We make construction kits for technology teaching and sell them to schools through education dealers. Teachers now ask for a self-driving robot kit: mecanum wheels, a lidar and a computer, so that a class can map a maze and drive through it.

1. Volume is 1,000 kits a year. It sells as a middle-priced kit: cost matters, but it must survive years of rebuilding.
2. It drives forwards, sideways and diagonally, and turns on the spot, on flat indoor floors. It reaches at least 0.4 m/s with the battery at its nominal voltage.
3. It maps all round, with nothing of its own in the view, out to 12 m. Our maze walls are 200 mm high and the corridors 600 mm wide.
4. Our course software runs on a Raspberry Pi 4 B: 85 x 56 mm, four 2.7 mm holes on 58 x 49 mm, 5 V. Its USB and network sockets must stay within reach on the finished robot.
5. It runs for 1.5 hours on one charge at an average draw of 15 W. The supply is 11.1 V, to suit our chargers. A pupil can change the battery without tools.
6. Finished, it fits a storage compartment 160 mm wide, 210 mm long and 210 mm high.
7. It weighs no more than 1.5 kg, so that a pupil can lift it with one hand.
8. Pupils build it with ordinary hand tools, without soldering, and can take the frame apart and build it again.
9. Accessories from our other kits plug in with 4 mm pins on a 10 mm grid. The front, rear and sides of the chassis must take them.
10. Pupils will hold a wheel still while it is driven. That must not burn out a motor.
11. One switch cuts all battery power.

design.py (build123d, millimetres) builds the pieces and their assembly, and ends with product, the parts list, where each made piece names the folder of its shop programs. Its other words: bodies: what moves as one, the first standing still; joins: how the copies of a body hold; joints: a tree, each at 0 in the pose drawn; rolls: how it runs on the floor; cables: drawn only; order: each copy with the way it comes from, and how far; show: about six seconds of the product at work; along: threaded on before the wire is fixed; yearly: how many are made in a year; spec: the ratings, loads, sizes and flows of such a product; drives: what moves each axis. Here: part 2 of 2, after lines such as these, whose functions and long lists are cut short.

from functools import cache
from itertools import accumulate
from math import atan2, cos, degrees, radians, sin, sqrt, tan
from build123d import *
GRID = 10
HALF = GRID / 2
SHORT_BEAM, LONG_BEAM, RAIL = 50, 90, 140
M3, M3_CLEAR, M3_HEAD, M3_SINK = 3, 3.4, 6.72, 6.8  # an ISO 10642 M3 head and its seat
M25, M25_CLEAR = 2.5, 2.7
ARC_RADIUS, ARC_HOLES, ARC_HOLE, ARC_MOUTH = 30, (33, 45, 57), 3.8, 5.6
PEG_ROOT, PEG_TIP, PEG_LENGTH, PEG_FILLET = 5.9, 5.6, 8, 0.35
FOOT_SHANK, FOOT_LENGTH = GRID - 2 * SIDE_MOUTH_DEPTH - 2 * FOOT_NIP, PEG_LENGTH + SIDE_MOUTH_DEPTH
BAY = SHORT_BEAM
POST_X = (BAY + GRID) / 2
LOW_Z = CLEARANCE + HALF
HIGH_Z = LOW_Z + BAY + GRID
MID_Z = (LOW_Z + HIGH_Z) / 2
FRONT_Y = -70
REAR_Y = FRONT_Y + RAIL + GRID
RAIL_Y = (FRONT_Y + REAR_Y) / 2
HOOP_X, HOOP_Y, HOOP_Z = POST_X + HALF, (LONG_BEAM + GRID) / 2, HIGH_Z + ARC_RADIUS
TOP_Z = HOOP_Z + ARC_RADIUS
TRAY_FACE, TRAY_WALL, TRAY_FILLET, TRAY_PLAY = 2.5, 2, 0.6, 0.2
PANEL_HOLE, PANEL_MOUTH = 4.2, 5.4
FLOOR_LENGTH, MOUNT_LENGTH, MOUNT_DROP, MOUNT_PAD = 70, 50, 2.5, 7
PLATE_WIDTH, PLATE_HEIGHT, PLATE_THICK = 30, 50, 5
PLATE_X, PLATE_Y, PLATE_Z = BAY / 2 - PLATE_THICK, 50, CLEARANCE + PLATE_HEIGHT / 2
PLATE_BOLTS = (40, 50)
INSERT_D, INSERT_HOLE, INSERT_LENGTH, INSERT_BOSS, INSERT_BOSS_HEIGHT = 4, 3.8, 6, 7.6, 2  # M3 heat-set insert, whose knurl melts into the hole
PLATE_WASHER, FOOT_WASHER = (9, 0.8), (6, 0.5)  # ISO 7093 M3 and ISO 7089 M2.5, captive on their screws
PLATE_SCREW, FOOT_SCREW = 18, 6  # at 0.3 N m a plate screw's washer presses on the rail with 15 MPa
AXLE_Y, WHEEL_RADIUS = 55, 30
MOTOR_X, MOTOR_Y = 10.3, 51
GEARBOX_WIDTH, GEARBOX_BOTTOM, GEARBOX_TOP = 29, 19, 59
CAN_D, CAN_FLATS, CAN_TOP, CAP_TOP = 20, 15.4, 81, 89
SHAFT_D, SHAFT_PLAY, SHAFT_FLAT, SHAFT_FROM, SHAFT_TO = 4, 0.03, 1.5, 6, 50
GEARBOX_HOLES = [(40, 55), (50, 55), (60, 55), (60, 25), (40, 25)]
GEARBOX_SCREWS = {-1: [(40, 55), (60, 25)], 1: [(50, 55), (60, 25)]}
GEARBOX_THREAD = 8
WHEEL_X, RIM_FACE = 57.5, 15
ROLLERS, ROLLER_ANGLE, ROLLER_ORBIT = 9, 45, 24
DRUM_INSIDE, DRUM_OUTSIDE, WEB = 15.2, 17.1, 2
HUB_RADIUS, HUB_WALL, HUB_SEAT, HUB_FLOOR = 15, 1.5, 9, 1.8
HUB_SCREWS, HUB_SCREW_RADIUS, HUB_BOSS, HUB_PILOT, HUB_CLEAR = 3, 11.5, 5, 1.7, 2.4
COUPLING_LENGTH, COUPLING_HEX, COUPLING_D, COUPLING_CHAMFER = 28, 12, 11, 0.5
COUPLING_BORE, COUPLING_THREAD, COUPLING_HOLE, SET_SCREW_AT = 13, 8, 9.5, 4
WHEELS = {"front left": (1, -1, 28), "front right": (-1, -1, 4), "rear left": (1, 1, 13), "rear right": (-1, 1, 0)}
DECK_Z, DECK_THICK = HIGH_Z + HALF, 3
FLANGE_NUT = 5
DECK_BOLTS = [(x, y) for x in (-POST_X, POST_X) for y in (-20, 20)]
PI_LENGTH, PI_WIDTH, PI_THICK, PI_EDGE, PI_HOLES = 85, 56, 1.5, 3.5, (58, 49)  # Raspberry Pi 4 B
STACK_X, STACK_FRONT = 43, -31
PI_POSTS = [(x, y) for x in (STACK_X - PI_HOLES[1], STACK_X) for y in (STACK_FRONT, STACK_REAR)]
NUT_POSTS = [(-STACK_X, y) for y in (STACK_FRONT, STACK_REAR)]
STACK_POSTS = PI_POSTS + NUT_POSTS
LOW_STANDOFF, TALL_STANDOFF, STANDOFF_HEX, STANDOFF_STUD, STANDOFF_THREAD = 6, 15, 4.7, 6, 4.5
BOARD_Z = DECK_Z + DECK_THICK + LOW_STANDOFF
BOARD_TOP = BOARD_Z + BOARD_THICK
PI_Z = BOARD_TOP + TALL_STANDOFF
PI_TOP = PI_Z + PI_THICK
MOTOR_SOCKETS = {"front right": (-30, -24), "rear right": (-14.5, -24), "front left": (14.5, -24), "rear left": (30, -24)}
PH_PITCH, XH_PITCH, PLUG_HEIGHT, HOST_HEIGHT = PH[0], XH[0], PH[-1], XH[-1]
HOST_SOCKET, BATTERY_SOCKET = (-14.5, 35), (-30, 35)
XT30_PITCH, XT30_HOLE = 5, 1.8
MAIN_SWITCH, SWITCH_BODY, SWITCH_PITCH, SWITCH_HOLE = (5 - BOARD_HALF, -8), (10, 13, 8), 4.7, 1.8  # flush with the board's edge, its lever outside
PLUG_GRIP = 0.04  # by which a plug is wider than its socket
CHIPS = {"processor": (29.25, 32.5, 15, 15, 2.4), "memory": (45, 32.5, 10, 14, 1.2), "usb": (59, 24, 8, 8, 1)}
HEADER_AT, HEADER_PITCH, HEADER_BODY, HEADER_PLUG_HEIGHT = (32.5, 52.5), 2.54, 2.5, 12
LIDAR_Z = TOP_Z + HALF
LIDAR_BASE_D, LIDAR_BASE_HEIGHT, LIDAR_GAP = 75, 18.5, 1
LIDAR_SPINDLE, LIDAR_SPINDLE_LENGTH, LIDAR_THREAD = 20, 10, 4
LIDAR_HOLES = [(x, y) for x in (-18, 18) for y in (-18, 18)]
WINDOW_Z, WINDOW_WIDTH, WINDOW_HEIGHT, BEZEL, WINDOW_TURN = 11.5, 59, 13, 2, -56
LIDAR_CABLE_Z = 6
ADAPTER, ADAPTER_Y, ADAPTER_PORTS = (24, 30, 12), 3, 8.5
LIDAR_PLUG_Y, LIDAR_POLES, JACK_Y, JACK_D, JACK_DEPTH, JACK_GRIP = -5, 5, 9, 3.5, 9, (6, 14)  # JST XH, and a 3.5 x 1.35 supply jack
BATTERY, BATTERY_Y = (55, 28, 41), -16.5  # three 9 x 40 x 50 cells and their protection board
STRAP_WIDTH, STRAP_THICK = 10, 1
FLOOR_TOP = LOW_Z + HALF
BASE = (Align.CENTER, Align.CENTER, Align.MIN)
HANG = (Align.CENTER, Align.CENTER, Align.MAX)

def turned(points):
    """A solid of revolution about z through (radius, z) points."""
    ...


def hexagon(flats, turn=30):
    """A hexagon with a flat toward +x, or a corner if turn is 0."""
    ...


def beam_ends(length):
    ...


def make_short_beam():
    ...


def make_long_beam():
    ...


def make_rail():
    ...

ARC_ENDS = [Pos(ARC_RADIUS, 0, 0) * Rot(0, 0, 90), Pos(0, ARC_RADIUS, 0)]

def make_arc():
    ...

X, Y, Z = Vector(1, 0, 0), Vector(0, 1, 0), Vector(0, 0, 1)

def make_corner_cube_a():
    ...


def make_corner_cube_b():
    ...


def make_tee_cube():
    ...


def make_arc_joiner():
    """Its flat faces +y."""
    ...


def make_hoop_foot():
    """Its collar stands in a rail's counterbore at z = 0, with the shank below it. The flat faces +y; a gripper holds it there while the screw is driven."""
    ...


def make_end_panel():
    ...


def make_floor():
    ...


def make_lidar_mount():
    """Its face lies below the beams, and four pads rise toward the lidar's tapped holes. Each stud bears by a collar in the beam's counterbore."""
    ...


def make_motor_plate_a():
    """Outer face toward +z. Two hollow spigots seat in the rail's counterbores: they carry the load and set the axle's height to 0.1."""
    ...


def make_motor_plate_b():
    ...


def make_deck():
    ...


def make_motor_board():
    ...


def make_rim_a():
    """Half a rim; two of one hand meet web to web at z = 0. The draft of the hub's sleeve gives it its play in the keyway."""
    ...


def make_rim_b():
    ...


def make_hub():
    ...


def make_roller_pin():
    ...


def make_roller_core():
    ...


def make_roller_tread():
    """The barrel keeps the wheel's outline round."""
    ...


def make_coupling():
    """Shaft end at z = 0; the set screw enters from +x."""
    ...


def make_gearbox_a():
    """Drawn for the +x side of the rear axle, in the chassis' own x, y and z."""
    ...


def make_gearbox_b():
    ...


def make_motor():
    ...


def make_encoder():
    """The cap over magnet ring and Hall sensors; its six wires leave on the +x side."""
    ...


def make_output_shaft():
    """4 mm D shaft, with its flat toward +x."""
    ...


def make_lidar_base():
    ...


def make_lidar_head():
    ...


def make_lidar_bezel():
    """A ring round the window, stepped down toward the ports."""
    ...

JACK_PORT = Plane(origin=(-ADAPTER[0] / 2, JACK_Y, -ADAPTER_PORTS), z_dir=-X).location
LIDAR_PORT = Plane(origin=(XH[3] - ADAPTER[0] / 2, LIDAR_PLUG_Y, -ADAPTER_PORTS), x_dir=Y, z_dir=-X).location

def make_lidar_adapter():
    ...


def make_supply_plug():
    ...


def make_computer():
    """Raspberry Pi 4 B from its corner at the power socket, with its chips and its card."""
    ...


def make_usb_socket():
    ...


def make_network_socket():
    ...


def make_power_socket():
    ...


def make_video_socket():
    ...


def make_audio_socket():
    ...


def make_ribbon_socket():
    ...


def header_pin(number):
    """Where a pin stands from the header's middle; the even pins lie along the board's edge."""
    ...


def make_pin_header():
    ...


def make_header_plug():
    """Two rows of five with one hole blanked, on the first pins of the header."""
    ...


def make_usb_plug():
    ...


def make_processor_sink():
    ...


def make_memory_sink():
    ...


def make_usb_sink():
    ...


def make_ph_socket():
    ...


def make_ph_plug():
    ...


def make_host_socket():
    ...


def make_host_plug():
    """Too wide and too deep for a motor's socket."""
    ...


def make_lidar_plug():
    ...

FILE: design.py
def make_battery_socket():
    with BuildPart() as part:  # XT30, whose chamfered end is minus
        Box(10.2, 5.2, 10.5, align=BASE)
        chamfer(part.edges().filter_by(Axis.Z).group_by(Axis.X)[0], 1.2)
        with Locations((0, 0, 10.5)):
            Box(8, 3.6, 6, align=HANG, mode=Mode.SUBTRACT)
    return part.part


def make_battery_plug():
    with BuildPart() as part:
        with Locations((0, 0, 10.5)):
            Box(10.2, 5.2, 7, align=BASE)
            chamfer(part.edges().filter_by(Axis.Z).group_by(Axis.X)[0], 1.2)
            Box(8 + PLUG_GRIP, 3.6 + PLUG_GRIP, 6, align=HANG)
    return part.part


def make_main_switch():
    """A right-angle toggle, with its lever toward -x."""
    face, axis = -SWITCH_BODY[0] / 2, SWITCH_BODY[2] / 2
    with BuildPart() as part:
        Box(*SWITCH_BODY, align=BASE)
        with Locations(Plane(origin=(face, 0, axis), z_dir=-X)):
            Cylinder(3, 6, align=BASE)
        with Locations(Plane(origin=(face - 5, 0, axis), z_dir=(-1, 0, 0.2))):
            Cylinder(1.25, 10, align=BASE)
    return part.part


def make_battery():
    with BuildPart() as part:
        Box(*BATTERY, align=BASE)
        fillet(part.edges(), 2)
        with Locations((-BATTERY[0] / 2, 0, BATTERY[2] - 10)):  # JST XH socket, four poles, for the balance charger
            Box(10, 11, 4.4, mode=Mode.SUBTRACT)
    return part.part


def make_strap():
    """Round the battery and under the floor's face."""
    with BuildPart() as part:
        with BuildSketch(Plane.YZ):
            with Locations((0, (BATTERY[2] - TRAY_FACE) / 2)):
                RectangleRounded(BATTERY[1] + 2 * STRAP_THICK, BATTERY[2] + TRAY_FACE + 2 * STRAP_THICK, 2)
                RectangleRounded(BATTERY[1], BATTERY[2] + TRAY_FACE, 1, mode=Mode.SUBTRACT)
        extrude(amount=STRAP_WIDTH / 2, both=True)
    return part.part


def make_low_standoff():
    with BuildPart() as part:
        extrude(hexagon(STANDOFF_HEX), amount=LOW_STANDOFF)
        Cylinder(M25 / 2, LOW_STANDOFF + STANDOFF_STUD, align=BASE)
        Cylinder(M25 / 2, STANDOFF_THREAD, align=BASE, mode=Mode.SUBTRACT)
    return part.part


def make_tall_standoff():
    with BuildPart() as part:
        extrude(hexagon(STANDOFF_HEX), amount=TALL_STANDOFF)
        Cylinder(M25 / 2, TALL_STANDOFF, align=BASE, mode=Mode.SUBTRACT)
    return part.part


def screw(d, length, head, key, depth):
    """head: (radius, z) from the shank out and up to the top; key: hexagon socket across flats, or 0 for a cross recess."""
    body = turned([(0, -length), (d / 2 - 0.3, -length), (d / 2, 0.3 - length), *head, (0, head[-1][1])])
    socket = hexagon(key or 1)
    with BuildPart() as part:
        add(body)
        with BuildSketch(Plane.XY.offset(head[-1][1])):
            if key:
                add(socket)
            else:
                Rectangle(d, 0.6)
                Rectangle(0.6, d)
        extrude(amount=-depth, mode=Mode.SUBTRACT)
    return part.part


def countersunk_screw(length):
    return screw(M3, length, [(1.5, -1.86), (M3_HEAD / 2, 0)], 2, 1.3)


def button_screw(length):
    return screw(M3, length, [(1.5, 0), (2.85, 0), (2.85, 0.3), (2.4, 0.95), (1.3, 1.65)], 2, 1.1)


def washer_screw(d, length, washer, head, key):
    """A button head over a captive washer, which bears at z = 0; washer and head: (diameter, height)."""
    (rim, thick), (across, high) = washer, head
    dome = [(across / 2, thick), (across / 2, thick + 0.2 * high), (0.42 * across, thick + 0.6 * high), (0.23 * across, thick + high)]
    return screw(d, length - thick, [(d / 2, 0), (rim / 2, 0), (rim / 2, thick), *dome], key, 0.65 * high)


def make_plate_screw():
    return washer_screw(M3, PLATE_SCREW, PLATE_WASHER, (5.7, 1.65), 2)


def make_foot_screw():
    return washer_screw(M25, FOOT_SCREW, FOOT_WASHER, (4.7, 1.4), 1.5)


def make_hub_screw():
    return screw(M3, 8, [(1.5, 0), (2.75, 0), (2.75, 2.7), (2.5, 3)], 2.5, 1.6)


def make_set_screw():
    return screw(M3, 4, [(1.5, 0)], 1.5, 1.5)


def make_board_screw():
    return screw(M25, 6, [(1.25, 0), (2.35, 0), (2.35, 0.25), (2, 0.8), (1.1, 1.4)], 1.5, 0.9)


def make_rim_screw():
    return screw(2.2, 9.5, [(1.1, 0), (2.1, 0), (2.1, 1), (1.4, 1.8)], 0, 1)


def lock_nut(d, flats, height, collar):
    """ISO 10511: the nylon ring lies in the collar."""
    body = hexagon(flats)
    with BuildPart() as part:
        extrude(body, amount=height)
        with Locations((0, 0, height)):
            Cone(0.47 * flats, 0.4 * flats, collar, align=BASE)
        Cylinder(d / 2, height + collar, align=BASE, mode=Mode.SUBTRACT)
    return part.part


def make_deck_nut():
    """DIN 6926 M3: its flange bridges the mouth of the rail's hole."""
    nut = lock_nut(M3, 5.5, FLANGE_NUT - 1.6, 1.6)
    with BuildPart() as part:
        Cylinder(4, 0.8, align=BASE)
        Cylinder(M3 / 2, 0.8, align=BASE, mode=Mode.SUBTRACT)
        add(nut)
    return part.part


def make_plate_insert():
    with BuildPart() as part:
        Cylinder(INSERT_D / 2, INSERT_LENGTH, align=HANG)
        Cylinder(M3 / 2, INSERT_LENGTH, align=HANG, mode=Mode.SUBTRACT)
    return part.part


# ---------------------------------------------------------------- places
def frame(origin, z, x=None):
    return Plane(origin=origin, x_dir=x, z_dir=z).location


SIDES = ENDS = (-1, 1)
END_Y = {-1: FRONT_Y, 1: REAR_Y}
LEVELS = {-1: LOW_Z, 1: HIGH_Z}
QUARTERS = [(end, side) for end in ENDS for side in SIDES]

POSTS = [frame((side * POST_X, END_Y[end], MID_Z), Y * end, Z) for end, side in QUARTERS]
CROSS_BEAMS = [frame((0, END_Y[end], LEVELS[level]), Y * end, X) for end in ENDS for level in LEVELS]
RAILS = [frame((side * POST_X, RAIL_Y, LEVELS[level]), Z * level, Y) for level in LEVELS for side in SIDES]
TOP_ENDS = [Pos(0, end * HOOP_Y, TOP_Z) for end in ENDS]
TOP_SIDES = [frame((side * POST_X, 0, TOP_Z), Z, Y) for side in SIDES]
TEES = [frame((side * POST_X, end * HOOP_Y, TOP_Z), Y * -end, X * side) for end, side in QUARTERS]
ARCS = [frame((side * HOOP_X, end * HOOP_Y, HOOP_Z), Y * end, X * side if end * side * level < 0 else Z * level) for end, side in QUARTERS for level in LEVELS]
CORNERS = [(end, level, side) for end in ENDS for level in LEVELS for side in SIDES]


def corner_cubes(hand):
    return [frame((side * POST_X, END_Y[end], LEVELS[level]), Y * -end, Z * -level if hand < 0 else X * -side) for end, level, side in CORNERS if end * level * side == hand]


def end_screws(places, ends):
    return [place * end * Pos(HALF, 0, HALF - (M3_SINK - M3_HEAD) / 2) for place in places for end in ends]


FRAME_SCREWS = (end_screws(POSTS + CROSS_BEAMS, beam_ends(SHORT_BEAM)) + end_screws(RAILS, beam_ends(RAIL)) + end_screws(TOP_ENDS, beam_ends(SHORT_BEAM))
                + end_screws(TOP_SIDES, beam_ends(LONG_BEAM)) + end_screws(ARCS, ARC_ENDS))

DRIVES = [(side, end) for side, end, _ in WHEELS.values()]
HUBS = [frame((side * WHEEL_X, end * AXLE_Y, WHEEL_RADIUS), X * side, Y * side) * Rot(0, 0, turn) for side, end, turn in WHEELS.values()]
HANDS = [side * end for side, end in DRIVES]
PLATES = [frame((side * (PLATE_X + PLATE_THICK / 2), end * PLATE_Y, PLATE_Z), X * side, Y * side) for side, end in DRIVES]
CANS = [frame((side * MOTOR_X, end * MOTOR_Y, GEARBOX_TOP), Z, X * side) for side, end in DRIVES]
FLIP = Rot(180, 0, 0)
SHAFTS = [hub * Rot(0, 0, 30) for hub in HUBS]
COUPLINGS = [shaft * Pos(0, 0, HUB_SEAT - COUPLING_LENGTH) for shaft in SHAFTS]


def of_hand(places, hand):
    return [place for place, its in zip(places, HANDS) if its == hand]


def roller_places(hub, hand):
    return [hub * Rot(0, 0, 360 * k / ROLLERS) * Pos(ROLLER_ORBIT, 0, 0) * Rot(-hand * ROLLER_ANGLE, 0, 0) for k in range(ROLLERS)]


ROLLER_HANDS = [-hand for hand in HANDS]
ROLLER_PLACES = [place for hub, hand in zip(HUBS, ROLLER_HANDS) for place in roller_places(hub, hand)]
PI = Pos(STACK_X + PI_EDGE, STACK_FRONT - PI_EDGE, PI_Z) * Rot(0, 0, 90)
ON_PI = PI * Pos(0, 0, PI_THICK)
LIDAR_HEAD = Pos(0, 0, LIDAR_Z + LIDAR_BASE_HEIGHT + LIDAR_GAP) * Rot(0, 0, WINDOW_TURN)
MOUNT_CEILING = LIDAR_Z - MOUNT_DROP - TRAY_FACE
PH_PLACES = [Pos(x, y, BOARD_TOP) for x, y in MOTOR_SOCKETS.values()]
ADAPTER_PLACE = Pos(0, ADAPTER_Y, MOUNT_CEILING)
SINKS = [ON_PI * Pos(x, y, height) for x, y, _, _, height in CHIPS.values()]

if __name__ == "__main__":
    short_beam, long_beam, rail, arc = make_short_beam(), make_long_beam(), make_rail(), make_arc()
    cube_a, cube_b, tee, joiner, foot = make_corner_cube_a(), make_corner_cube_b(), make_tee_cube(), make_arc_joiner(), make_hoop_foot()
    panel, plate_a, plate_b, rim_a, rim_b, hub = make_end_panel(), make_motor_plate_a(), make_motor_plate_b(), make_rim_a(), make_rim_b(), make_hub()
    core, tread, pin, coupling = make_roller_core(), make_roller_tread(), make_roller_pin(), make_coupling()
    gearbox_a, gearbox_b, motor, encoder, shaft = make_gearbox_a(), make_gearbox_b(), make_motor(), make_encoder(), make_output_shaft()
    usb, video, ribbon, ph_socket, ph_plug = make_usb_socket(), make_video_socket(), make_ribbon_socket(), make_ph_socket(), make_ph_plug()
    low_standoff, tall_standoff, deck_nut, m25_nut = make_low_standoff(), make_tall_standoff(), make_deck_nut(), lock_nut(M25, 5, 2, 0.75)
    frame_screw, motor_screw, insert = countersunk_screw(10), countersunk_screw(12), make_plate_insert()
    lidar_screw, foot_screw, deck_screw, plate_screw = button_screw(8), make_foot_screw(), button_screw(20), make_plate_screw()
    hub_screw, set_screw, board_screw, rim_screw = make_hub_screw(), make_set_screw(), make_board_screw(), make_rim_screw()
    assembly = Compound(children=[
        *[place * short_beam for place in POSTS + CROSS_BEAMS],  # Green beam
        *[place * rail for place in RAILS],  # Rail
        *[place * cube_a for place in corner_cubes(-1)],  # Corner cube A
        *[place * cube_b for place in corner_cubes(1)],  # Corner cube B
        *[frame((0, END_Y[end], MID_Z), Y * end, X) * panel for end in ENDS],  # End panel
        Pos(0, 0, LOW_Z) * make_floor(),  # Floor-1
        *[place * short_beam for place in TOP_ENDS],  # Red beam
        *[place * long_beam for place in TOP_SIDES],  # Long beam
        *[place * tee for place in TEES],  # Tee cube
        Pos(0, 0, TOP_Z) * make_lidar_mount(),  # Lidar mount-1
        *[place * arc for place in ARCS],  # Arc
        *[frame((side * (HOOP_X + ARC_RADIUS), end * HOOP_Y, HOOP_Z), Z, X * end) * joiner for end, side in QUARTERS],  # Arc joiner
        *[frame((side * (POST_X + FOOT_SHANK / 2), end * HOOP_Y, HIGH_Z), X * side, Z * -end * side) * foot for end, side in QUARTERS],  # Hoop foot
        *[frame((side * (POST_X - FOOT_SHANK / 2), end * HOOP_Y, HIGH_Z), X * -side) * foot_screw for end, side in QUARTERS],  # Foot screw
        *[place * frame_screw for place in FRAME_SCREWS],  # Frame screw
        *[place * plate_a for place in of_hand(PLATES, 1)],  # Motor plate A
        *[place * plate_b for place in of_hand(PLATES, -1)],  # Motor plate B
        *[frame((side * HOOP_X, end * y, LOW_Z), X * side) * plate_screw for side, end in DRIVES for y in PLATE_BOLTS],  # Plate screw
        *[frame((side * (PLATE_X - INSERT_BOSS_HEIGHT), end * y, LOW_Z), X * -side) * insert for side, end in DRIVES for y in PLATE_BOLTS],  # Plate insert
        *[Rot(0, 0, 90 - 90 * side) * gearbox_a for side, end in DRIVES if side == end],  # Gearbox A
        *[Rot(0, 0, 90 - 90 * side) * gearbox_b for side, end in DRIVES if side != end],  # Gearbox B
        *[place * motor for place in of_hand(CANS, 1)],  # Motor A
        *[place * motor for place in of_hand(CANS, -1)],  # Motor B
        *[place * Pos(0, 0, CAN_TOP - GEARBOX_TOP) * encoder for place in of_hand(CANS, 1)],  # Encoder A
        *[place * Pos(0, 0, CAN_TOP - GEARBOX_TOP) * encoder for place in of_hand(CANS, -1)],  # Encoder B
        *[place * Pos(0, 0, SHAFT_FROM - WHEEL_X) * shaft for place in of_hand(SHAFTS, 1)],  # Output shaft A
        *[place * Pos(0, 0, SHAFT_FROM - WHEEL_X) * shaft for place in of_hand(SHAFTS, -1)],  # Output shaft B
        *[frame((side * (BAY + M3_HEAD - PANEL_MOUTH) / 2, end * y, z), X * side) * motor_screw for side, end in DRIVES for y, z in GEARBOX_SCREWS[end]],  # Motor screw
        *[place * coupling for place in COUPLINGS],  # Coupling
        *[place * frame((SHAFT_FLAT + 4, 0, SET_SCREW_AT), X) * set_screw for place in COUPLINGS],  # Set screw
        *[place * half * rim_a for place, hand in zip(HUBS, ROLLER_HANDS) if hand > 0 for half in (FLIP, Location())],  # Rim A
        *[place * half * rim_b for place, hand in zip(HUBS, ROLLER_HANDS) if hand < 0 for half in (FLIP, Location())],  # Rim B
        *[place * hub for place in HUBS],  # Hub
        *[place * Rot(0, 0, 360 * k / HUB_SCREWS) * Pos(HUB_SCREW_RADIUS, 0, -WEB) * FLIP * rim_screw for place in HUBS for k in range(HUB_SCREWS)],  # Rim screw
        *[place * Pos(0, 0, HUB_SEAT + HUB_FLOOR) * hub_screw for place in HUBS],  # Hub screw
        *[place * pin for place in ROLLER_PLACES],  # Roller pin
        *[place * core for place in ROLLER_PLACES],  # Roller core
        *[place * tread for place in ROLLER_PLACES],  # Roller tread
        Pos(0, BATTERY_Y, FLOOR_TOP) * make_battery(),  # Battery-1
        Pos(0, BATTERY_Y, FLOOR_TOP) * make_strap(),  # Strap-1
        Pos(0, 0, DECK_Z) * make_deck(),  # Deck-1
        *[Pos(x, y, DECK_Z + DECK_THICK) * deck_screw for x, y in DECK_BOLTS],  # Deck screw
        *[Pos(x, y, HIGH_Z - HALF) * FLIP * deck_nut for x, y in DECK_BOLTS],  # Deck nut
        *[Pos(x, y, DECK_Z + DECK_THICK) * low_standoff for x, y in STACK_POSTS],  # Low standoff
        *[Pos(x, y, DECK_Z) * FLIP * board_screw for x, y in STACK_POSTS],  # Standoff screw
        Pos(0, 0, BOARD_Z) * make_motor_board(),  # Motor board-1
        *[place * ph_socket for place in PH_PLACES],  # PH socket
        *[place * ph_plug for place in PH_PLACES],  # PH plug
        Pos(*HOST_SOCKET, BOARD_TOP) * make_host_socket(),  # Host socket-1
        Pos(*HOST_SOCKET, BOARD_TOP) * make_host_plug(),  # Host plug-1
        Pos(*BATTERY_SOCKET, BOARD_TOP) * make_battery_socket(),  # Battery socket-1
        Pos(*BATTERY_SOCKET, BOARD_TOP) * make_battery_plug(),  # Battery plug-1
        Pos(*MAIN_SWITCH, BOARD_TOP) * make_main_switch(),  # Main switch-1
        *[Pos(x, y, BOARD_TOP) * m25_nut for x, y in NUT_POSTS],  # Board nut
        *[Pos(x, y, BOARD_TOP) * tall_standoff for x, y in PI_POSTS],  # Tall standoff
        PI * make_computer(),  # Computer-1
        *[ON_PI * Pos(PI_LENGTH + 2.5, y, 0) * usb for y in (9, 27)],  # USB socket
        ON_PI * Pos(PI_LENGTH + 2.5, 45.75, 0) * make_network_socket(),  # Network socket-1
        ON_PI * Pos(11.2, -1.2, 0) * Rot(0, 0, -90) * make_power_socket(),  # Power socket-1
        *[ON_PI * Pos(x, -1.2, 0) * Rot(0, 0, -90) * video for x in (26, 39.5)],  # Video socket
        ON_PI * Pos(54, 0, 0) * Rot(0, 0, -90) * make_audio_socket(),  # Audio socket-1
        *[ON_PI * Pos(x, y, 0) * ribbon for x, y in ((4, 28), (46.5, 11.5))],  # Ribbon socket
        ON_PI * Pos(*HEADER_AT, 0) * make_pin_header(),  # Pin header-1
        ON_PI * Pos(*HEADER_AT, HEADER_BODY) * make_header_plug(),  # Header plug-1
        ON_PI * Pos(PI_LENGTH + 2.5, 9, 4) * make_usb_plug(),  # USB plug-1
        SINKS[0] * make_processor_sink(),  # Processor sink-1
        SINKS[1] * make_memory_sink(),  # Memory sink-1
        SINKS[2] * make_usb_sink(),  # USB sink-1
        *[Pos(x, y, PI_TOP) * board_screw for x, y in PI_POSTS],  # Computer screw
        Pos(0, 0, LIDAR_Z) * make_lidar_base(),  # Lidar base-1
        LIDAR_HEAD * make_lidar_head(),  # Lidar head-1
        LIDAR_HEAD * make_lidar_bezel(),  # Lidar bezel-1
        *[Pos(x, y, MOUNT_CEILING) * FLIP * lidar_screw for x, y in LIDAR_HOLES],  # Lidar screw
        ADAPTER_PLACE * make_lidar_adapter(),  # Lidar adapter-1
        ADAPTER_PLACE * LIDAR_PORT * make_lidar_plug(),  # Lidar plug-1
        ADAPTER_PLACE * JACK_PORT * make_supply_plug(),  # Supply plug-1
    ])

GREEN, ORANGE, RED, BLUE, BLACK = "#3c7d3f plastic", "#ee8d45 plastic", "#cf3a4c plastic", "#1630b4 plastic", "#1d1d21 plastic"
GEARMOTORS = {letter: f"right-angle DC gear motor, {hand}, size 130, 12 V 34:1 255 rpm, 0.7 A stall, with Hall sensors" for letter, hand in (("A", "right-hand"), ("B", "left-hand"))}
LIDAR = "360 degree lidar 5 V 2.5 W, 12 m, with brushless motor (RPLIDAR A2)"
COMPUTER = "single-board computer 5 V 4 W (Raspberry Pi 4 B, 4 GB)"


def made(folder, material, finish):
    return {"folder": folder, "material": material, "finish": finish}


def bought(name, finish, material, grams, threads=None):
    return {"bought": name, "finish": finish, "material": material, "grams": grams, **({"threads": threads} if threads else {})}


def thread(start, end, d=M3, male=False):
    return {"male": male, "d": d, "pitch": {M3: 0.5, M25: 0.45}[d], "from": list(start), "to": list(end)}


def gearbox_threads(hand):
    return [thread((PLATE_X, hand * y, z), (PLATE_X - GEARBOX_THREAD, hand * y, z)) for y, z in GEARBOX_HOLES]


PIECES = {
    "Green beam": made("short_beam", "ABS", GREEN),
    "Red beam": made("short_beam", "ABS", RED),
    "Long beam": made("long_beam", "ABS", RED),
    "Rail": made("rail", "ABS", ORANGE),
    "Arc": made("arc", "ABS", RED),
    "Corner cube A": made("corner_cube_a", "zinc", "chrome"),
    "Corner cube B": made("corner_cube_b", "zinc", "chrome"),
    "Tee cube": made("tee_cube", "zinc", "chrome"),
    "Arc joiner": made("arc_joiner", "free-cutting steel 11SMnPb30", "zinc steel"),
    "Hoop foot": made("hoop_foot", "free-cutting steel 11SMnPb30", "zinc steel"),
    "End panel": made("end_panel", "ABS", BLACK),
    "Floor": made("floor", "ABS", BLUE),
    "Lidar mount": made("lidar_mount", "ABS", BLUE),
    "Motor plate A": made("motor_plate_a", "ABS", BLACK),
    "Motor plate B": made("motor_plate_b", "ABS", BLACK),
    "Deck": made("deck", "acrylic", "clear"),
    "Motor board": made("motor_board", "FR4", "black plastic"),
    "Rim A": made("rim_a", "ABS", BLACK),
    "Rim B": made("rim_b", "ABS", BLACK),
    "Hub": made("hub", "ABS", "#b9bcc6 plastic"),
    "Roller pin": made("roller_pin", "stainless spring steel 301", "stainless steel"),
    "Roller core": made("roller_core", "PP", BLACK),
    "Roller tread": made("roller_tread", "TPE", "#2c2c31 plastic"),
    "Coupling": made("coupling", "brass C360", "brass"),
    "Gearbox A": bought(GEARMOTORS["A"], BLACK, "PA6", 24, gearbox_threads(1)),
    "Gearbox B": bought(GEARMOTORS["B"], BLACK, "PA6", 24, gearbox_threads(-1)),
    **{f"Motor {letter}": bought(name, "zinc steel", "steel", 24) for letter, name in GEARMOTORS.items()},
    **{f"Encoder {letter}": bought(name, BLACK, "ABS", 3) for letter, name in GEARMOTORS.items()},
    **{f"Output shaft {letter}": bought(name, "blackened steel", "steel", 4) for letter, name in GEARMOTORS.items()},
    "Lidar base": bought(LIDAR, "#26262c plastic", "ABS", 110, [thread((x, y, 0), (x, y, LIDAR_THREAD)) for x, y in LIDAR_HOLES]),
    "Lidar head": bought(LIDAR, "#2e2e36 plastic", "ABS", 79),
    "Lidar bezel": bought(LIDAR, "#6f52e0 plastic", "ABS", 1),
    "Lidar adapter": bought("USB serial adapter for the lidar, with its own 5 V jack", BLACK, "ABS", 7),
    "Lidar plug": bought("JST XH plug XHP-5, 5 poles, 3 A", "#e6e0c8 plastic", "PA6", 0.4),
    "Supply plug": bought("DC plug 3.5 x 1.35, 2 A", BLACK, "PVC", 1.5),
    "Computer": bought(COMPUTER, "#1f7a45 plastic", "FR4", 24),
    "USB socket": bought(COMPUTER, "nickel", "steel", 5),
    "Network socket": bought(COMPUTER, "nickel", "steel", 5),
    "Power socket": bought(COMPUTER, "nickel", "steel", 0.6),
    "Video socket": bought(COMPUTER, "nickel", "steel", 0.4),
    "Audio socket": bought(COMPUTER, BLACK, "PA6", 0.8),
    "Ribbon socket": bought(COMPUTER, "#d9d6cf plastic", "PA6", 0.5),
    "Pin header": bought(COMPUTER, BLACK, "PA6", 3),
    "Processor sink": bought("self-adhesive heat sink 14 x 14 x 6", "#d98e1c paint", "aluminium", 1.3),
    "Memory sink": bought("self-adhesive heat sink 9 x 14 x 6", "#d98e1c paint", "aluminium", 0.9),
    "USB sink": bought("self-adhesive heat sink 9 x 9 x 6", "#d98e1c paint", "aluminium", 0.8),
    "Header plug": bought("crimp plug 2 x 5, 2.54 pitch, 3 A, keyed by a blanked hole 4", BLACK, "PA6", 1),
    "USB plug": bought("USB-A plug of the adapter's lead", BLACK, "PVC", 4),
    "PH socket": bought("JST PH header B6B-PH-K, 6 poles, 2 A", "#e6e0c8 plastic", "PA6", 0.4),
    "PH plug": bought("JST PH plug PHR-6, 6 poles, 2 A", "#e6e0c8 plastic", "PA6", 0.3),
    "Host socket": bought("JST XH header B6B-XH-A, 6 poles, 3 A", "#e6e0c8 plastic", "PA6", 0.7),
    "Host plug": bought("JST XH plug XHP-6, 6 poles, 3 A", "#e6e0c8 plastic", "PA6", 0.5),
    "Battery socket": bought("XT30UPB-M board connector, 15 A", "#d9b23a plastic", "PA6", 1),
    "Battery plug": bought("XT30U-F plug, 15 A", "#d9b23a plastic", "PA6", 1),
    "Main switch": bought("miniature toggle switch, on-off, right-angle solder pins, 5 A 28 V DC", BLACK, "PA6", 5),
    "Battery": bought("lithium battery pack 3S 11.1 V 2200 mAh, 10 A peak, with protection board and thermistor", "#202028 plastic", "lithium polymer", 135),
    "Strap": bought("hook-and-loop strap 10 mm", "black fabric", "fabric", 1),
    "Low standoff": bought("brass standoff M2.5 x 6, male-female", "brass", "brass", 1,
                           [thread((0, 0, 0), (0, 0, STANDOFF_THREAD), M25), thread((0, 0, LOW_STANDOFF), (0, 0, LOW_STANDOFF + STANDOFF_STUD), M25, True)]),
    "Tall standoff": bought("brass standoff M2.5 x 15, female-female", "brass", "brass", 1.8, [thread((0, 0, 0), (0, 0, TALL_STANDOFF), M25)]),
    "Frame screw": {"bought": "ISO10642 M3x10", "finish": "zinc steel"},
    "Motor screw": {"bought": "ISO10642 M3x12", "finish": "zinc steel"},
    "Foot screw": bought("button head screw M2.5x6 with captive 6 mm washer and locking patch", "zinc steel", "steel", 0.4,
                         [thread((0, 0, 0), (0, 0, FOOT_WASHER[1] - FOOT_SCREW), M25, True)]),
    "Plate screw": bought("button head screw M3x18 with captive 9 mm washer and locking patch", "zinc steel", "steel", 1.4,
                          [thread((0, 0, 0), (0, 0, PLATE_WASHER[1] - PLATE_SCREW), M3, True)]),
    "Deck screw": {"bought": "ISO7380 M3x20", "finish": "blackened steel"},
    "Lidar screw": {"bought": "ISO7380 M3x8", "finish": "zinc steel"},
    "Hub screw": {"bought": "ISO4762 M3x8", "finish": "blackened steel"},  # with a nylon locking patch
    "Set screw": {"bought": "ISO4026 M3x4", "finish": "blackened steel"},  # with a nylon locking patch
    "Rim screw": {"bought": "TAPPING 2.2x9.5", "finish": "blackened steel"},
    "Standoff screw": {"bought": "ISO7380 M2.5x6", "finish": "zinc steel"},
    "Computer screw": {"bought": "ISO7380 M2.5x6", "finish": "blackened steel"},  # an angled key reaches them under the top frame
    "Plate insert": {"bought": "INSERT M3x6"},
    "Deck nut": bought("flanged lock nut DIN 6926 M3", "zinc steel", "steel", 0.7, [thread((0, 0, 0), (0, 0, FLANGE_NUT))]),
    "Board nut": {"bought": "ISO10511 M2.5"},
}


def copy(name, *numbers):
    return [f"{name}-{k}" for k in numbers]


def run(name, first, count):
    return copy(name, *range(first, first + count))


def handed(name, hands, k, each=1):
    """The copies of a two-handed piece that belong to drive k."""
    earlier = hands[:k].count(hands[k])
    return run(f"{name} {'A' if hands[k] > 0 else 'B'}", each * earlier + 1, each)


def point(place, at=(0, 0, 0)):
    return [round(v, 4) for v in (place * Pos(*at)).position]


def way(place, sign=1):
    return [round(v * sign, 6) + 0 for v in Plane(place).z_dir]


def put(copies, side=None, travel=20):
    step = {"put": [copies] if isinstance(copies, str) else copies}
    return step if side is None else {**step, "from": list(side), "travel": travel}


def group(name, *steps):
    return {"group": name, "steps": list(steps)}


# ---------------------------------------------------------------- bodies, joints and joins
BODIES, JOINTS, JOINS, WHEEL_DRIVES, TYRES = {"chassis": [], "lidar head": ["Lidar head-1", "Lidar bezel-1"]}, [], [], [], []
for k, name in enumerate(WHEELS):
    wheel, number = f"{name} wheel", k + 1
    BODIES[wheel] = [*handed("Output shaft", HANDS, k), *(f"{piece}-{number}" for piece in ("Coupling", "Set screw", "Hub", "Hub screw")), *handed("Rim", ROLLER_HANDS, k, 2),
                     *run("Rim screw", HUB_SCREWS * k + 1, HUB_SCREWS), *run("Roller pin", ROLLERS * k + 1, ROLLERS)]
    JOINTS.append({"name": wheel, "type": "hinge", "on": "chassis", "moves": wheel, "at": point(HUBS[k]), "axis": [1, 0, 0]})
    # 17 ohm and 12.3 mN m/A, through 34:1 at 65 %, less 0.05 A idle: rated at 0.2 A (0.7 W in the can), peak at the bridge's limit of 0.43 A.
    # Driving asks 0.015 N m and the tread slips at about 0.08. On 11.1 V the wheel turns at 234 rpm, 0.74 m/s.
    WHEEL_DRIVES.append({"joint": wheel, "by": [*handed("Gearbox", HANDS, k), *handed("Output shaft", HANDS, k)], "rated": 0.04, "peak": 0.1, "speed": 1404})
    JOINS += [[insert, *handed("Motor plate", HANDS, k), "press"] for insert in run("Plate insert", 2 * k + 1, 2)]
    TYRES.append([wheel, *run("Roller tread", ROLLERS * k + 1, ROLLERS)])
    for i in range(ROLLERS * k, ROLLERS * number):
        roller = f"{name} roller {i % ROLLERS + 1}"
        BODIES[roller] = [f"Roller core-{i + 1}", f"Roller tread-{i + 1}"]
        JOINTS.append({"name": roller, "type": "hinge", "on": wheel, "moves": roller, "at": point(ROLLER_PLACES[i]), "axis": way(ROLLER_PLACES[i])})
        JOINS.append([f"Roller tread-{i + 1}", f"Roller core-{i + 1}", "overmould"])
JOINTS.append({"name": "lidar", "type": "hinge", "on": "chassis", "moves": "lidar head", "at": point(LIDAR_HEAD), "axis": [0, 0, 1]})
COMPUTER_PARTS = ["Computer-1", *run("USB socket", 1, 2), "Network socket-1", "Power socket-1", *run("Video socket", 1, 2), "Audio socket-1", *run("Ribbon socket", 1, 2), "Pin header-1"]
JOINS += [[socket, "Computer-1", "solder"] for socket in COMPUTER_PARTS[1:]]
JOINS += [[socket, "Motor board-1", "solder"] for socket in (*run("PH socket", 1, len(PH_PLACES)), "Host socket-1", "Battery socket-1", "Main switch-1")]
JOINS += [[f"PH plug-{k + 1}", f"PH socket-{k + 1}", "press"] for k in range(len(PH_PLACES))]
JOINS += [["Battery plug-1", "Battery socket-1", "press"], ["Header plug-1", "Pin header-1", "press"], ["USB plug-1", "USB socket-1", "press"],
          ["Host plug-1", "Host socket-1", "press"], ["Lidar plug-1", "Lidar adapter-1", "press"], ["Supply plug-1", "Lidar adapter-1", "press"]]
# The heat sinks stick by thermal tape and the adapter by foam tape
JOINS += [[sink, "Computer-1", "glue"] for sink in ("Processor sink-1", "Memory sink-1", "USB sink-1")] + [["Lidar adapter-1", "Lidar mount-1", "glue"]]
# The strap closes by hook and loop, and opens to change the battery
JOINS += [["Strap-1", "Battery-1", "tie"], ["Strap-1", "Floor-1", "tie"]]


# ---------------------------------------------------------------- order of assembly
def frame_screws(*beams):
    """The two screws of each beam, counted over posts, cross beams, rails, top beams and arcs."""
    return [f"Frame screw-{2 * k + i}" for k in beams for i in (1, 2)]


FIRST_CROSS, FIRST_RAIL, FIRST_TOP, FIRST_ARC = accumulate(map(len, (POSTS, CROSS_BEAMS, RAILS, TOP_ENDS + TOP_SIDES)))


def cube_at(end, level, side):
    hand = end * level * side
    return f"Corner cube {'A' if hand < 0 else 'B'}-{[c for c in CORNERS if c[0] * c[1] * c[2] == hand].index((end, level, side)) + 1}"


def square_steps(end):
    e = ENDS.index(end)
    bars = [group(f"bar {2 * e + i + 1}", put(f"Green beam-{FIRST_CROSS + 2 * e + i + 1}"), *(put(cube_at(end, level, side), X * side) for side in SIDES),
                  put(frame_screws(FIRST_CROSS + 2 * e + i), Y * end)) for i, level in enumerate(LEVELS)]
    return [*bars, group(f"square {e + 1}", put(f"End panel-{e + 1}"), *(put(f"Green beam-{2 * e + i + 1}", X * side) for i, side in enumerate(SIDES)),
                         *(put(f"@bar {2 * e + i + 1}", Z * level) for i, level in enumerate(LEVELS)), put(frame_screws(2 * e, 2 * e + 1), Y * end))]


def drive_steps(k):
    side, unit = DRIVES[k][0], [part for piece in ("Gearbox", "Motor", "Encoder", "Output shaft") for part in handed(piece, HANDS, k)]
    return group(f"drive {k + 1}", put(handed("Motor plate", HANDS, k)), put(run("Plate insert", 2 * k + 1, 2), X * -side), put(unit, X * -side, 35),
                 put(run("Motor screw", 2 * k + 1, 2), X * side))


def lower_rail_steps(i):
    side, steps = SIDES[i], [put(f"Rail-{i + 1}")]
    for k in (k for k, drive in enumerate(DRIVES) if drive[0] == side):
        steps += [put(f"@drive {k + 1}", X * -side, 40), put(run("Plate screw", 2 * k + 1, 2), X * side, 25)]
    return group(f"lower rail {i + 1}", *steps)


def upper_rail_steps(i):
    return group(f"upper rail {i + 1}", put(f"Rail-{i + 3}"), put(copy("Hoop foot", i + 1, i + 3), X * SIDES[i]), put(copy("Foot screw", i + 1, i + 3), X * -SIDES[i]))


def arc_screws(q, z):
    """The screws of hoop q at the joint of height z."""
    return [f"Frame screw-{k + 1}" for k in range(2 * FIRST_ARC + 4 * q, 2 * FIRST_ARC + 4 * q + 4) if abs(FRAME_SCREWS[k].position.Z - z) < GRID]


def hoop_steps(q):
    return group(f"hoop {q + 1}", put(f"Arc-{2 * q + 1}"), put(f"Arc joiner-{q + 1}", Z), put(f"Arc-{2 * q + 2}", Z), put(arc_screws(q, HOOP_Z), Y * QUARTERS[q][0]))


def wheel_steps(k):
    out, number, (inner, outer) = X * DRIVES[k][0], k + 1, handed("Rim", ROLLER_HANDS, k, 2)
    rollers = range(ROLLERS * k + 1, ROLLERS * number + 1)
    return [*(group(f"roller {i}", put(f"Roller core-{i}"), *(put(f"Roller {piece}-{i}", way(ROLLER_PLACES[i - 1]), 40) for piece in ("tread", "pin"))) for i in rollers),
            group(f"wheel {number}", put(inner), *(put(f"@roller {i}", way(ROLLER_PLACES[i - 1]), 45) for i in rollers), put(outer, out, 30), put(f"Hub-{number}", out),
                  put(run("Rim screw", HUB_SCREWS * k + 1, HUB_SCREWS), -out, 25)),
            put(f"Coupling-{number}", out), put(f"Set screw-{number}", Plane(COUPLINGS[k]).x_dir, 8), put(f"@wheel {number}", out, 35), put(f"Hub screw-{number}", out)]

ORDER = [
    *square_steps(-1), *square_steps(1), *map(drive_steps, range(4)), *map(lower_rail_steps, range(2)), *map(upper_rail_steps, range(2)),
    # The deck is bolted to the upper rails on the bench, where a straight socket reaches the nuts.
    group("deck", put("Deck-1"), put(run("Low standoff", 1, 6), Z), put(run("Standoff screw", 1, 6), -Z), put("@upper rail 1", -Z), put("@upper rail 2", -Z),
          put(run("Deck screw", 1, 4), Z, 25), put(run("Deck nut", 1, 4), -Z)),
    put("Floor-1"), put("@lower rail 1", -X), put("@lower rail 2", X), put("@square 1", -Y), {"put": ["@deck"], "path": [[0, PEG_LENGTH + 0.3, 0], [0, 0, 40]]}, put("@square 2", Y),
    put(frame_screws(FIRST_RAIL, FIRST_RAIL + 1), -Z), put(frame_screws(FIRST_RAIL + 2, FIRST_RAIL + 3), Z),
    group("board", put("Motor board-1"), put([*run("PH socket", 1, 4), "Host socket-1", "Battery socket-1", "Main switch-1"], Z)),
    put("@board", Z), put(run("Board nut", 1, 2), Z), put(run("Tall standoff", 1, 4), Z), put([*run("PH plug", 1, 4), "Host plug-1"], Z),
    group("computer", put(COMPUTER_PARTS), put(["Processor sink-1", "Memory sink-1", "USB sink-1"], Z)),
    put("@computer", Z), put(run("Computer screw", 1, 4), Z), put("Header plug-1", Z),
    *(group(f"top bar {e + 1}", put(f"Red beam-{e + 1}"), *(put(f"Tee cube-{2 * e + i + 1}", X * side) for i, side in enumerate(SIDES))) for e in range(2)),
    *map(hoop_steps, range(4)),
    group("top", put("Lidar mount-1"), put("Long beam-1", -X), put("Long beam-2", X), put("@top bar 1", -Y), put("@top bar 2", Y),
          put(frame_screws(*range(FIRST_TOP, FIRST_ARC)), Z), put(["Lidar base-1", "Lidar head-1", "Lidar bezel-1"], Z), put(run("Lidar screw", 1, 4), -Z),
          put("Lidar adapter-1", -Z), put("@hoop 1", -X), put("@hoop 3", -X), put(arc_screws(0, TOP_Z), -Y), put(arc_screws(2, TOP_Z), Y)),
    put("@top", -X, 120), put("@hoop 2", X), put("@hoop 4", X),
    *(put([*arc_screws(q, HIGH_Z), *arc_screws(q + 1, HIGH_Z), *arc_screws(q + 1, TOP_Z)], Y * QUARTERS[q][0]) for q in (0, 2)),
    put("USB plug-1", Y), put(["Lidar plug-1", "Supply plug-1"], -X),
    *(step for k in range(4) for step in wheel_steps(k)),
    {"put": ["Battery-1"], "path": [[0, -BATTERY_Y, 0], [-120, 0, 0]]}, {"put": ["Strap-1"], "in_place": "threaded"}, put("Battery plug-1", Z, 10),
]

# ---------------------------------------------------------------- cables
WIRE_COLOURS = ("#5b2f9e plastic", "#1f49c8 plastic", "#12805c plastic", "#b5561f plastic", "#141414 plastic", "#c4203f plastic")


def cable(d, finish, *points):
    """points: (place, direction) on the chassis."""
    return {"d": d, "finish": finish, "through": [["chassis", [round(v, 2) for v in at], list(along)] for at, along in points]}


def motor_wires(name):
    """Six wires from an encoder cap to its plug. The front ones arch across in the open; the rear ones run forward under the deck."""
    (side, end, _), (x, y) = WHEELS[name], MOTOR_SOCKETS[name]
    wires = []
    for k, colour in enumerate(WIRE_COLOURS):
        lane, top = k - 2.5, BOARD_TOP + PLUG_HEIGHT
        pin = x + lane * PH_PITCH
        start = ((side * (MOTOR_X + CAN_FLATS / 2 - 1.7), end * MOTOR_Y + 1.2 * lane, CAP_TOP - 1), (0, 0, 1))
        if end < 0:
            route = [((side * 8, -MOTOR_Y + 2 + 1.2 * lane, CAP_TOP + 11 + side - 0.5 * lane), (-side, 0.3, 0)),
                     ((side * 4 + 0.4 * lane, -40 + 0.6 * lane, CAP_TOP + 3 + 1.1 * lane * side), (side * 0.3, 0.5, -0.3)),
                     ((pin - side * 3, y - 10, top - 2), (side * 0.5, 0.6, 0.8))]
        else:
            lane_x = side * 16 + 1.3 * lane
            route = [((side * 19.5, MOTOR_Y + 1.2 * lane, CAP_TOP + 5), (side, 0, 0)), ((side * 22.5, MOTOR_Y - 2 + 1.2 * lane, CAP_TOP - 3), (0, -0.3, -1)),
                     ((side * 21.5, 38, DECK_Z - 4 + 1.2 * lane), (0, -1, -0.2)), ((lane_x, 20, DECK_Z - 4), (0, -1, 0)), ((lane_x, -30, DECK_Z - 4), (0, -1, 0)),
                     (((lane_x + pin) / 2, -39, DECK_Z + 5), (0, 0, 1)), ((pin, y - 11, top - 2), (0, 0.6, 1))]
        wires.append(cable(1, colour, start, *route, ((pin, y - 3.5, top + 4), (0, 1, 0)), ((pin, y, top), (0, 0, -1))))
    return wires


def host_pole(pole):
    return (HOST_SOCKET[0] + (pole - 3.5) * XH_PITCH, HOST_SOCKET[1], BOARD_TOP + HOST_HEIGHT), (-0.3, 0, 1)


def host_wire(pole, pin, colour):
    """From the host plug to one pin of the computer's header."""
    x, y, z = point(ON_PI * Pos(*HEADER_AT), (*header_pin(pin), HEADER_BODY + HEADER_PLUG_HEIGHT))
    return cable(1.2, colour, host_pole(pole), ((-23 + 1.4 * pole, 18, 113), (0, -1, 0.3)), ((-21 + 1.4 * pole, -6, 118), (0.1, -1, 0.2)),
                 ((-13, y + 1, z + 2.5 + 1.3 * (pin % 2)), (1, -0.4, 0.4)), ((x, y, z), (0.3, 0, -1)))


def supply_wire(pole, lane, colour):
    """From the host plug to the plug in the lidar's adapter."""
    x, y, z = point(ADAPTER_PLACE * JACK_PORT, (0, 0, JACK_GRIP[1]))
    return cable(1.2, colour, host_pole(pole), ((-24, 30 + lane, 113), (-1, -0.4, 0.4)), ((x - 9, y + 5 + lane, z - 5), (-0.2, -0.7, 1)), ((x, y + lane, z), (1, 0, 0)))


def loop(centre, along, across, quarters, drift=Vector()):
    """Points a quarter turn apart round an oval that moves on by drift at each turn."""
    turns = [radians(90 * k) for k in quarters]
    return [(tuple(centre + along * cos(turn) + across * sin(turn) + drift * (k / 4)), tuple(round(v, 2) for v in (across * cos(turn) - along * sin(turn)).normalized()))
            for k, turn in zip(quarters, turns)]


# the lidar's spare cable hangs in a tied hank behind the front hoop
HANK, HANK_ALONG, HANK_ACROSS, HANK_DRIFT = Vector(-62, -22, 136), Vector(0, 20, 0), Vector(3.5, -3, 7), Vector(4.2, 0, -2.1)
LIDAR_TAIL = ((-53, -36, 112), (0.5, 1, 0))
ADAPTER_Z = MOUNT_CEILING - ADAPTER_PORTS
# (pole of the host plug, pin of the computer's header, colour) for the computer's transmit, receive, ground and 5 V
HOST_WIRES = [(1, 8, "#12805c plastic"), (2, 10, "#d8d8d8 plastic"), (3, 9, "#141414 plastic"), (6, 2, "#c41f1f plastic")]
SUPPLY_WIRES = [(4, -0.7, "#141414 plastic"), (5, 0.7, "#c41f1f plastic")]
USB_LEAD = point(ON_PI, (PI_LENGTH + 18.5, 9, 4))

# Rails and leads:
# - 11.1 V from the battery, 4 A at most: two 18 AWG wires, XT30, 5 A fuse and main switch on the motor board. The switch cuts all drives.
# - Each wheel motor: a DRV8871 bridge held to 0.43 A and a resettable fuse that holds 0.2 A and trips at 0.4, on poles 1 and 6 of its JST PH lead.
#   Its encoder: 5 V, 10 mA and two inputs on poles 2 to 5. A bridge is switched off when its encoder has stood for 0.3 s.
# - 5.17 V (5.06 to 5.28), 3 A from the TPS5430 and a 4 A fuse, in 22 AWG from the JST XH host socket, which no motor plug shares.
# - Computer: 1.5 A at 4.9 V or more, through an ideal diode that blocks a supply on its USB-C socket, to the keyed header plug, with the two serial wires.
#   Its transmit wire enters through 4k7, so that it does not feed the controller while the main switch is off.
# - Lidar: 0.5 A at 5.0 V or more, and 1.5 A at start, straight from the host socket to the adapter's jack, and on through its own cable.
#   The USB lead from the computer carries only its data and speed signal.
CABLES = [
    *(wire for name in WHEELS for wire in motor_wires(name)),
    *(cable(2, colour, ((-BATTERY[0] / 2, BATTERY_Y + 7 + dx, FLOOR_TOP + 15), (-1, 0.3, 0.2)), ((-42, 1 + dx, 48), (-0.3, 0.5, 1)),
            ((-51, 14 + dx, 80), (-0.1, 0.4, 1)), ((-49, 28 + dx, 106), (0.3, 0.5, 1)), ((-38 + dx, 35, BOARD_TOP + 27 + dx), (1, 0.1, 0)),
            ((BATTERY_SOCKET[0] + dx, BATTERY_SOCKET[1], BOARD_TOP + 17.5), (0, 0, -1)))
      for colour, dx in (("#c41f1f plastic", XT30_PITCH / 2), ("#141414 plastic", -XT30_PITCH / 2))),
    *(host_wire(*wire) for wire in HOST_WIRES), *(supply_wire(*wire) for wire in SUPPLY_WIRES),
    cable(4.5, "black rubber", ((-LIDAR_BASE_D / 2 - 4, 0, LIDAR_Z + LIDAR_CABLE_Z), (-1, 0, 0)), ((-54, -8, 144), (-0.5, -1, -0.1)),
          *loop(HANK, HANK_ALONG, HANK_ACROSS, range(1, 9), HANK_DRIFT), ((-62, -7, 130), (-0.8, -0.6, -0.6)), ((-63, -33, 120), (0.2, -1, -0.6)), LIDAR_TAIL),
    cable(1.2, "black plastic", *loop(HANK + HANK_ACROSS + HANK_DRIFT * 0.75, HANK_DRIFT * 1.15, Vector(1.4, 0, 2.8), range(5))),  # the hank's tie, which carries no current
    *(cable(1, colour, LIDAR_TAIL, ((-42, -24 + k, 113 + 0.6 * k), (0.6, 1, 0.2)), ((-26, -9 + 2 * k, 124), (1, 0.4, 0.5)),
            (point(ADAPTER_PLACE * LIDAR_PORT, ((k - 2) * XH_PITCH, 0, HOST_HEIGHT)), (1, 0, 0)))
      for k, colour in enumerate(("#c41f1f plastic", "#d9c020 plastic", "#12805c plastic", "#141414 plastic", "#1f49c8 plastic"))),
    cable(3.5, "black rubber", (USB_LEAD, (0, 1, 0)), ((49, 83, 103), (1, 0.2, -0.5)), ((65, 76, 100), (0.3, -1, -0.2)), ((52, 63, 100), (-1, -0.3, 0)),
          ((0, 62, 103), (-1, 0, 0.2)), ((-15, 50, 118), (0, -1, 0.8)), ((-4, 32, ADAPTER_Z), (0.5, -1, 0.1)), ((0, ADAPTER_Y + ADAPTER[1] / 2, ADAPTER_Z), (0, -1, 0))),
]

product = {
    "name": "Mecanum lidar teaching robot",
    "yearly": 1000,
    "pieces": PIECES,
    "bodies": BODIES,
    "joins": JOINS,
    "joints": JOINTS,
    "drives": [*WHEEL_DRIVES, {"joint": "lidar", "by": ["Lidar base-1", "Lidar head-1"], "rated": 0.005, "peak": 0.015, "speed": 3600}],
    "rolls": {"along": [0, -1, 0], "wheels": TYRES},
    "cables": CABLES,
    "order": ORDER,
    "show": [{"move": {"lidar": 360}, "seconds": 1}, {"move": {"roll": 250, "lidar": 1440}, "seconds": 2.5, "steady": True},
             {"move": {"roll": 0, "lidar": 2520}, "seconds": 2.5, "steady": True}],
    "spec": {"size": [145, None, 185], "grams": 1350, "volts": 11.1, "watts": 15, "run_hours": 1.5},
}
